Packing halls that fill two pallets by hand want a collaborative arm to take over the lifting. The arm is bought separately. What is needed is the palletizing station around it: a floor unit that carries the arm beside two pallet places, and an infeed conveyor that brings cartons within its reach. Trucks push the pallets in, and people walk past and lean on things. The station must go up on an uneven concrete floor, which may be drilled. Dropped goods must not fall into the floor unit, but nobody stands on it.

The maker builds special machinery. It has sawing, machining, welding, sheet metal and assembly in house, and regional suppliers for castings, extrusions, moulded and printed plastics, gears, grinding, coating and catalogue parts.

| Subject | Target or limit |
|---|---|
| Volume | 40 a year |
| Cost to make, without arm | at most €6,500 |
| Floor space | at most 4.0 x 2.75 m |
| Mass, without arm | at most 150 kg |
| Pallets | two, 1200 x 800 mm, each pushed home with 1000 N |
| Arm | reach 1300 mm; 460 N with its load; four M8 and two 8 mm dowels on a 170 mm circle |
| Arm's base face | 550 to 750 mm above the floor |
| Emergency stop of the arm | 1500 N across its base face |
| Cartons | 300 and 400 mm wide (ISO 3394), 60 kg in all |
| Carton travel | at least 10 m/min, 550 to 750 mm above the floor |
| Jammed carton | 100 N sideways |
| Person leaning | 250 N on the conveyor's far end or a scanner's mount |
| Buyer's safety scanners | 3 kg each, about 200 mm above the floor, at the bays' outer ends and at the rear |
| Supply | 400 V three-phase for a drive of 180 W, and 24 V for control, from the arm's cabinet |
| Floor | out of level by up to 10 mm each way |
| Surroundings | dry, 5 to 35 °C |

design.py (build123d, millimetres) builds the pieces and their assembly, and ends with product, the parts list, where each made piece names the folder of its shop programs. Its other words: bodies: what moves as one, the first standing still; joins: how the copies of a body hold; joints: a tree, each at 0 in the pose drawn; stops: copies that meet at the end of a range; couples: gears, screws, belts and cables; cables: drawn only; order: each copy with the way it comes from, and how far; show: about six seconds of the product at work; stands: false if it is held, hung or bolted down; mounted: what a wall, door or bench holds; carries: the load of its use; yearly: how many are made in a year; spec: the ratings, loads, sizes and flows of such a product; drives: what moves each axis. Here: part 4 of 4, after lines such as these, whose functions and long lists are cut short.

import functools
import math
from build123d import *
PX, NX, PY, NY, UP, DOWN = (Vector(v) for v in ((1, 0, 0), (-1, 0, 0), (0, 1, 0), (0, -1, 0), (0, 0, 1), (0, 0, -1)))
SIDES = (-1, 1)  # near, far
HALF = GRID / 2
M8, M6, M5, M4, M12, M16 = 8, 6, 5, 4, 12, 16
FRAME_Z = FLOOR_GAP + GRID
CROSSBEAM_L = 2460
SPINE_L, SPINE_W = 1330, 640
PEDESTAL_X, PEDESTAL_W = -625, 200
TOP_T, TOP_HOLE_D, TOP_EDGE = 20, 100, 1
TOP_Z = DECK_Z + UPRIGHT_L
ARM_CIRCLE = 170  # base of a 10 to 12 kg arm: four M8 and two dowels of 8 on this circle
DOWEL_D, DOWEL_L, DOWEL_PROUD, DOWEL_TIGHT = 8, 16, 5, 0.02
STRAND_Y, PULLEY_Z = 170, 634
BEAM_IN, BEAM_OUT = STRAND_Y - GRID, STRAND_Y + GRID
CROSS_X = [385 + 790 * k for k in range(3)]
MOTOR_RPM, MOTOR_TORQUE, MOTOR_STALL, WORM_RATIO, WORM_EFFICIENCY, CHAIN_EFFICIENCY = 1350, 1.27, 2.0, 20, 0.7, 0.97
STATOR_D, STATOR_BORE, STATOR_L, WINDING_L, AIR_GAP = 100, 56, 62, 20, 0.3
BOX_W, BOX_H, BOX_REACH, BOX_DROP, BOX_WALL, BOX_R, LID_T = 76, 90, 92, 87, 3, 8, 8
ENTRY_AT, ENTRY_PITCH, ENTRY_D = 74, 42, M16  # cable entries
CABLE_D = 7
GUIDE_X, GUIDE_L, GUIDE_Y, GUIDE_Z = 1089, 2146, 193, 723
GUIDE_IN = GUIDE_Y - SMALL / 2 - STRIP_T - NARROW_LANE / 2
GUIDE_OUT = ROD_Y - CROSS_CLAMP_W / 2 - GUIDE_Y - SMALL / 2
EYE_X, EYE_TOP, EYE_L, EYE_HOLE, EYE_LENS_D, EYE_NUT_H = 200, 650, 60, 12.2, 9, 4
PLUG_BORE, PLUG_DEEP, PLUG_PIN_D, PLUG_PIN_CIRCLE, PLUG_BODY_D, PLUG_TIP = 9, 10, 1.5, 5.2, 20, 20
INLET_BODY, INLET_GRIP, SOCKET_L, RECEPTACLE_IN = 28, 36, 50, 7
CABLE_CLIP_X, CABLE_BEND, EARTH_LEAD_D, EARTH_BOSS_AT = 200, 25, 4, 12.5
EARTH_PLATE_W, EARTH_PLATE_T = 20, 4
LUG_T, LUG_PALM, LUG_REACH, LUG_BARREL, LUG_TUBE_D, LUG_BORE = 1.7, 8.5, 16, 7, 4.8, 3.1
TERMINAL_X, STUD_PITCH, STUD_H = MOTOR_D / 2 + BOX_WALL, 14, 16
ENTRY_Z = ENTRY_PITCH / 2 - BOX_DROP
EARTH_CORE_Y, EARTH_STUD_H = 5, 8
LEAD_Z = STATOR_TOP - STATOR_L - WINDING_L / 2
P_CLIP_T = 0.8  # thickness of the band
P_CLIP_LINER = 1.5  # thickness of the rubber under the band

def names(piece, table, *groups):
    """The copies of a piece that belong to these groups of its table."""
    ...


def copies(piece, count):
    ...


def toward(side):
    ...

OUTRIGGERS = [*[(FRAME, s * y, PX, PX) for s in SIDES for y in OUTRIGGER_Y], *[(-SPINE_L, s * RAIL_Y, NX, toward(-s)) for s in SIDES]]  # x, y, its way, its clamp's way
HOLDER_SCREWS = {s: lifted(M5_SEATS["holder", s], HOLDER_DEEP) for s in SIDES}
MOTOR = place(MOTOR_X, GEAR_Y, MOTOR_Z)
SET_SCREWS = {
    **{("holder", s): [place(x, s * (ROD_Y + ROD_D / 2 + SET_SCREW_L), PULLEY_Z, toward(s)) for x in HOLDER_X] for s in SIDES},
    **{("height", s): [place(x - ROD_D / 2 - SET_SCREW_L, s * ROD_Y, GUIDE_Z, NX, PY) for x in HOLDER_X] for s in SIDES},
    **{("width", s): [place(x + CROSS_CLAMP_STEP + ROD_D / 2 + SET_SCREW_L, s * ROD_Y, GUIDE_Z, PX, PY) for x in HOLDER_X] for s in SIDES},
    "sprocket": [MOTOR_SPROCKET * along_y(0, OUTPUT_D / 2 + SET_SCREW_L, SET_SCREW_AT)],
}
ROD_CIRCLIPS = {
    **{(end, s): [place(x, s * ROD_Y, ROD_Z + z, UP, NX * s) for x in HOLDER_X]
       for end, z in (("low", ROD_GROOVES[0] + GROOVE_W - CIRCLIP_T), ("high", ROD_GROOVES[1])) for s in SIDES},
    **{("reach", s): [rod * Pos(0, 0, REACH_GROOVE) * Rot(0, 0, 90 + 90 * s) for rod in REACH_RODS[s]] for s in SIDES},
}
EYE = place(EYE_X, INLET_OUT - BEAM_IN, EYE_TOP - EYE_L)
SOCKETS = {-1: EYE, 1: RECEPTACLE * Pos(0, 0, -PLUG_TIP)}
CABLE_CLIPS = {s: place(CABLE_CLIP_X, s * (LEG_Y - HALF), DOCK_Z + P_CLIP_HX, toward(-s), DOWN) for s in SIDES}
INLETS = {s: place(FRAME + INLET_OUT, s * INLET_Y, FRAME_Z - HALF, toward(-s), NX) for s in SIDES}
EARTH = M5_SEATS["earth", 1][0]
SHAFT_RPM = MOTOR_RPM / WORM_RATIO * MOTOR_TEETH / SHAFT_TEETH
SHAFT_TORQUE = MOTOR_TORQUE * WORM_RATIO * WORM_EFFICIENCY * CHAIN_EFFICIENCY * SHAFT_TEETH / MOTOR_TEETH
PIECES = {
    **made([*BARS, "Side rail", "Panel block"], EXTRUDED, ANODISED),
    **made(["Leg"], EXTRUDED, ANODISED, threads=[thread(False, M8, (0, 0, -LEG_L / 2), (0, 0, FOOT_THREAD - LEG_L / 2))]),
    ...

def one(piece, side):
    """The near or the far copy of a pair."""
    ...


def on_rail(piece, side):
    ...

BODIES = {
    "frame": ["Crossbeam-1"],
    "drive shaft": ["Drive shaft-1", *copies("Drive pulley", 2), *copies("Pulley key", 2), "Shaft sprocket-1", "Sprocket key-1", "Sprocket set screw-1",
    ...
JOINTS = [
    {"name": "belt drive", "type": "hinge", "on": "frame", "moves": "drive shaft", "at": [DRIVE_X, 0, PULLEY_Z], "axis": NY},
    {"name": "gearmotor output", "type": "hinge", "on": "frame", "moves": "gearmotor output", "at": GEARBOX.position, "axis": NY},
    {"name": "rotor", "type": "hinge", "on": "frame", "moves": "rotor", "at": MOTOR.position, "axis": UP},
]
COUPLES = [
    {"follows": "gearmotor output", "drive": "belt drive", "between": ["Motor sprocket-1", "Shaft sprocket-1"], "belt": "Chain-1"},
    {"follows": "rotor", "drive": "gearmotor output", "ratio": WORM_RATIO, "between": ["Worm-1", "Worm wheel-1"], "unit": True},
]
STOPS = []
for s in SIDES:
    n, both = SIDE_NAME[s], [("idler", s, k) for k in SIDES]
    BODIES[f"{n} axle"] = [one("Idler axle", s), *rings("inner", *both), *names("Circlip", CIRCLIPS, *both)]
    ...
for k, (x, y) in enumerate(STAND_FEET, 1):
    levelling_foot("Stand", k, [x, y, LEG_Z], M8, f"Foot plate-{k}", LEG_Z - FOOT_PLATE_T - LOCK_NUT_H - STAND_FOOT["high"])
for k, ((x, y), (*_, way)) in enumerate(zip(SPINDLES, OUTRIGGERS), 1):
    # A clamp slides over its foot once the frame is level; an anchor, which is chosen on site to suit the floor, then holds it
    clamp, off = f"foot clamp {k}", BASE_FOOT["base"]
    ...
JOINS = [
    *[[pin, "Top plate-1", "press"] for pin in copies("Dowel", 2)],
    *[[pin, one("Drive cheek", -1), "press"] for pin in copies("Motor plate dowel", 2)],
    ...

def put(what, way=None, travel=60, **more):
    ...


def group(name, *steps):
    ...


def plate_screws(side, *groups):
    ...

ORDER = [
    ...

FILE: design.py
    put("@conveyor", UP, 450), *[put(plate_screws(s, "plate on beam"), toward(s)) for s in SIDES],
    put("Motor socket-1", PY, 30), put("Eye socket-1", DOWN, 30),
    # side rails
    *[step for s in SIDES for step in (
        put(on_rail("Rod holder", s), toward(s)), put(names("Holder screw", HOLDER_SCREWS, s), toward(s)), put(on_rail("Upright rod", s), UP),
        put(names("Set screw", SET_SCREWS, ("holder", s)), toward(s), 20), put(names("Rod circlip", ROD_CIRCLIPS, ("low", s)), UP, 90),
        group(one("Side rail", s), put(one("Side rail", s)), put(on_rail("Rail nut", s), PX, GUIDE_L), put(one("Guide strip", s), toward(-s), 20),
              *[put(cap, PX * a, 20) for cap, a in zip(copies("Rail cap", 4)[s + 1:s + 3], SIDES)], put(on_rail("Reach rod", s), toward(s)),
              put(on_rail("Cross clamp", s), toward(s), 80), put(names("Rod circlip", ROD_CIRCLIPS, ("reach", s)), toward(s), 20), put(names("Set screw", SET_SCREWS, ("width", s)), PX, 20)),
        put("@" + one("Side rail", s), UP), put(names("Set screw", SET_SCREWS, ("height", s)), NX, 20), put(names("Rod circlip", ROD_CIRCLIPS, ("high", s)), UP, 20))],
    *[put(f"Foot clamp-{k}", way) for k, (*_, way) in enumerate(OUTRIGGERS, 1)],
]

# Supply: 3 x 400 V, 0.62 A rated and 2 A at the start, from an inverter in the arm's cabinet; the cell's two-channel stop acts on its safe-torque-off input.
# Protection: that cabinet's 6 A breaker and the inverter's overload trip, set to 0.62 A; they are no part of the station
# Motor: power inlet (630 V, 12 A), shielded cable 4 x 0.75 mm2 by the far cable clip to the socket on the motor's receptacle, whose leads go to U1, V1 and W1 on the terminal board;
#   three leads run from these studs to the starts of the winding's phases, and three from their ends to the star link.
# Earth: the cable's fourth core to the earth stud in the motor's terminal box, and a lead of 4 mm2 from the inlet to the toothed plate on the crossbeam;
#   connector plates, barrels and slot nuts bite through the anodising, and so bond each profile to the next.
# Photo-eye: 24 V, 20 mA from the cabinet's control supply, and its PNP output to an input there that stops the belt and calls the arm;
#   signal inlet (24 V, 4 A), the same kind of cable by the near cable clip to the socket on the sensor.
# The fan sits on the rotor; there is no brake or encoder. With the two sockets unscrewed and the cable clips opened, the conveyor can be undocked.
CORE_COLOURS = ("brown", "black", "grey")


def cable(d, colour, *points):
    return {"d": d, "finish": f"{colour} rubber", "through": [["frame", spot, way] for spot, way in points]}


def in_motor(x, y, z):
    return MOTOR.position + Vector(x, y, z)


def to_inlet(side, *approach):
    """From inside a socket, through a cable clip, and round a half turn into the back of an inlet."""
    socket, out = SOCKETS[side].position, -Plane(SOCKETS[side]).z_dir
    clip, inlet = CABLE_CLIPS[side].position + toward(-side) * (P_CLIP_T + P_CLIP_LINER + CABLE_D / 2), INLETS[side].position
    inward = toward(-side)
    grip = inlet + inward * (INLET_GRIP + 2)
    turn = grip + PX * CABLE_BEND
    corner = Vector(turn.X + 2 * CABLE_BEND, clip.Y, clip.Z)
    return [(socket + out * PLUG_TIP, out), (socket + out * (SOCKET_L + 4), out), *approach, (clip + Vector(50, -8 * side, 50), DOWN), (clip + PX * 8, NX),
            (corner, NX), (corner + (NX + inward) * CABLE_BEND, inward), (turn + PX * CABLE_BEND, inward), (turn + inward * CABLE_BEND, NX), (grip, -inward), (inlet + inward * PLUG_DEEP, -inward)]


MOTOR_RUN = to_inlet(1, (Vector(CABLE_CLIP_X + 20, 60, 280), Vector(0.4, 0.7, -0.6)))
LEADS_Y, STUD_TIP = BOX_W / 2 - RECEPTACLE_IN, TERMINAL_X + STUD_H
LEAD_PITCH = 2.2


def to_winding(k, layer):
    """Through the floor of the terminal box, in two layers of three."""
    return [(in_motor(x, k * LEAD_PITCH, LEAD_Z + layer * LEAD_PITCH / 2), NX) for x in (TERMINAL_X + 1, STATOR_BORE / 2 + 16.5)]


LUG_MOUTH, EARTH_TERMINAL = (EARTH * Pos(LUG_REACH, 0, EARTH_PLATE_T + LUG_TUBE_D / 2)).position, (INLETS[1] * Pos(EARTH_BOSS_AT, 0, INLET_BODY)).position
CABLES = [
    cable(CABLE_D, "grey", *MOTOR_RUN),
    cable(2.4, "green", *MOTOR_RUN),
    cable(2.4, "green", (in_motor(ENTRY_AT - 2, LEADS_Y, ENTRY_Z + 2), NY), (in_motor(TERMINAL_X + EARTH_STUD_H / 2, EARTH_CORE_Y + M4 / 2, ENTRY_Z + STUD_PITCH), NY)),
    *[cable(2, colour, (in_motor(STUD_TIP + 1, LEADS_Y, ENTRY_Z + 2.2 * k), NY), (in_motor(STUD_TIP + 2.5, k * STUD_PITCH + 9, ENTRY_Z + 2.2 * k), NY),
            (in_motor(STUD_TIP, k * STUD_PITCH, ENTRY_Z + k), Vector(-0.6, -0.8, 0))) for k, colour in enumerate(CORE_COLOURS, -1)],
    *[cable(2, colour, (in_motor(ENTRY_AT + 1, k * STUD_PITCH, ENTRY_Z - STUD_PITCH - M4 / 2), DOWN), *to_winding(k, 1)) for k, colour in enumerate(CORE_COLOURS, -1)],
    *[cable(2, colour, (in_motor(STUD_TIP - 1, k * STUD_PITCH - M4 / 2, ENTRY_Z), Vector(0, -0.6, -0.8)), (in_motor(STUD_TIP - 1, (k - 0.5) * STUD_PITCH, ENTRY_Z - STUD_PITCH), DOWN),
            *to_winding(k, -1)) for k, colour in enumerate(CORE_COLOURS, -1)],
    cable(EARTH_LEAD_D, "green", (EARTH_TERMINAL + PY * PLUG_DEEP, NY), (EARTH_TERMINAL, NY), (LUG_MOUTH, NY)),
    cable(CABLE_D, "black", *to_inlet(-1, (Vector(EYE_X, EYE.position.Y, 300), DOWN))),
]
ARM_WEIGHT, STOP_FORCE = 460, 1500
PALLET_PUSH, LEAN_FORCE = 1000, 250  # a pallet that is pushed home against the crossbeam; someone who leans on the conveyor's tail
ARM_FACE = Vector(PEDESTAL_X, 0, TOP_Z + TOP_T)

product = {
    "name": "Cobot palletizing station with twin-belt conveyor",
    "yearly": 40,
    "pieces": PIECES,
    "bodies": BODIES,
    "joins": JOINS,
    "joints": JOINTS,
    "stops": STOPS,
    "couples": COUPLES,
    "drives": [{"joint": "belt drive", "by": ["Motor stator-1", "Motor rotor-1"], "rated": round(SHAFT_TORQUE, 1), "peak": round(SHAFT_TORQUE * MOTOR_STALL, 1), "speed": round(SHAFT_RPM * 6), "brake": False}],
    "cables": CABLES,
    "order": ORDER,
    "stands": False,
    "mounted": copies("Foot clamp", 6) + copies("Base foot plate", 6),  # the clamps are anchored on site; the stand's feet only rest on the floor
    "carries": [{"on": ["Top plate-1"], "newtons": ARM_WEIGHT}, {"on": copies("Slide strip", 2), "newtons": 600}],  # the arm with its load; 60 kg of cartons
    "show": [
        {"move": {"near rail height": -25, "far rail height": -25, "near rail width": -GUIDE_OUT, "far rail width": -GUIDE_OUT}, "seconds": 1},
        {"move": {"near rail width": GUIDE_IN, "far rail width": GUIDE_IN}, "seconds": 1},
        {"move": {"belt drive": 3 * round(SHAFT_RPM * 6)}, "seconds": 3, "steady": True},
        {"move": {"near rail width": 0, "far rail width": 0, "near rail height": 0, "far rail height": 0}, "seconds": 1},
    ],
    "spec": {"grams": 137000, "volts": 400, "watts": 180, "mates": [["Top plate-1", f"PCD {ARM_CIRCLE}"]],
             "loads": [{"on": "Top plate-1", "newtons": STOP_FORCE, "way": PY, "at": ARM_FACE + PY * (ARM_CIRCLE / 2 - DOWEL_D)},
                       {"on": "Crossbeam-1", "newtons": PALLET_PUSH, "way": PX, "at": [0, -(CROSSBEAM_L + SPINE_W) / 4, FRAME_Z]},
                       {"on": "Strand beam-1", "newtons": LEAN_FORCE, "way": PY, "at": [CROSS_X[-1], -BEAM_OUT, PULLEY_Z + HALF / 2]}]},
}
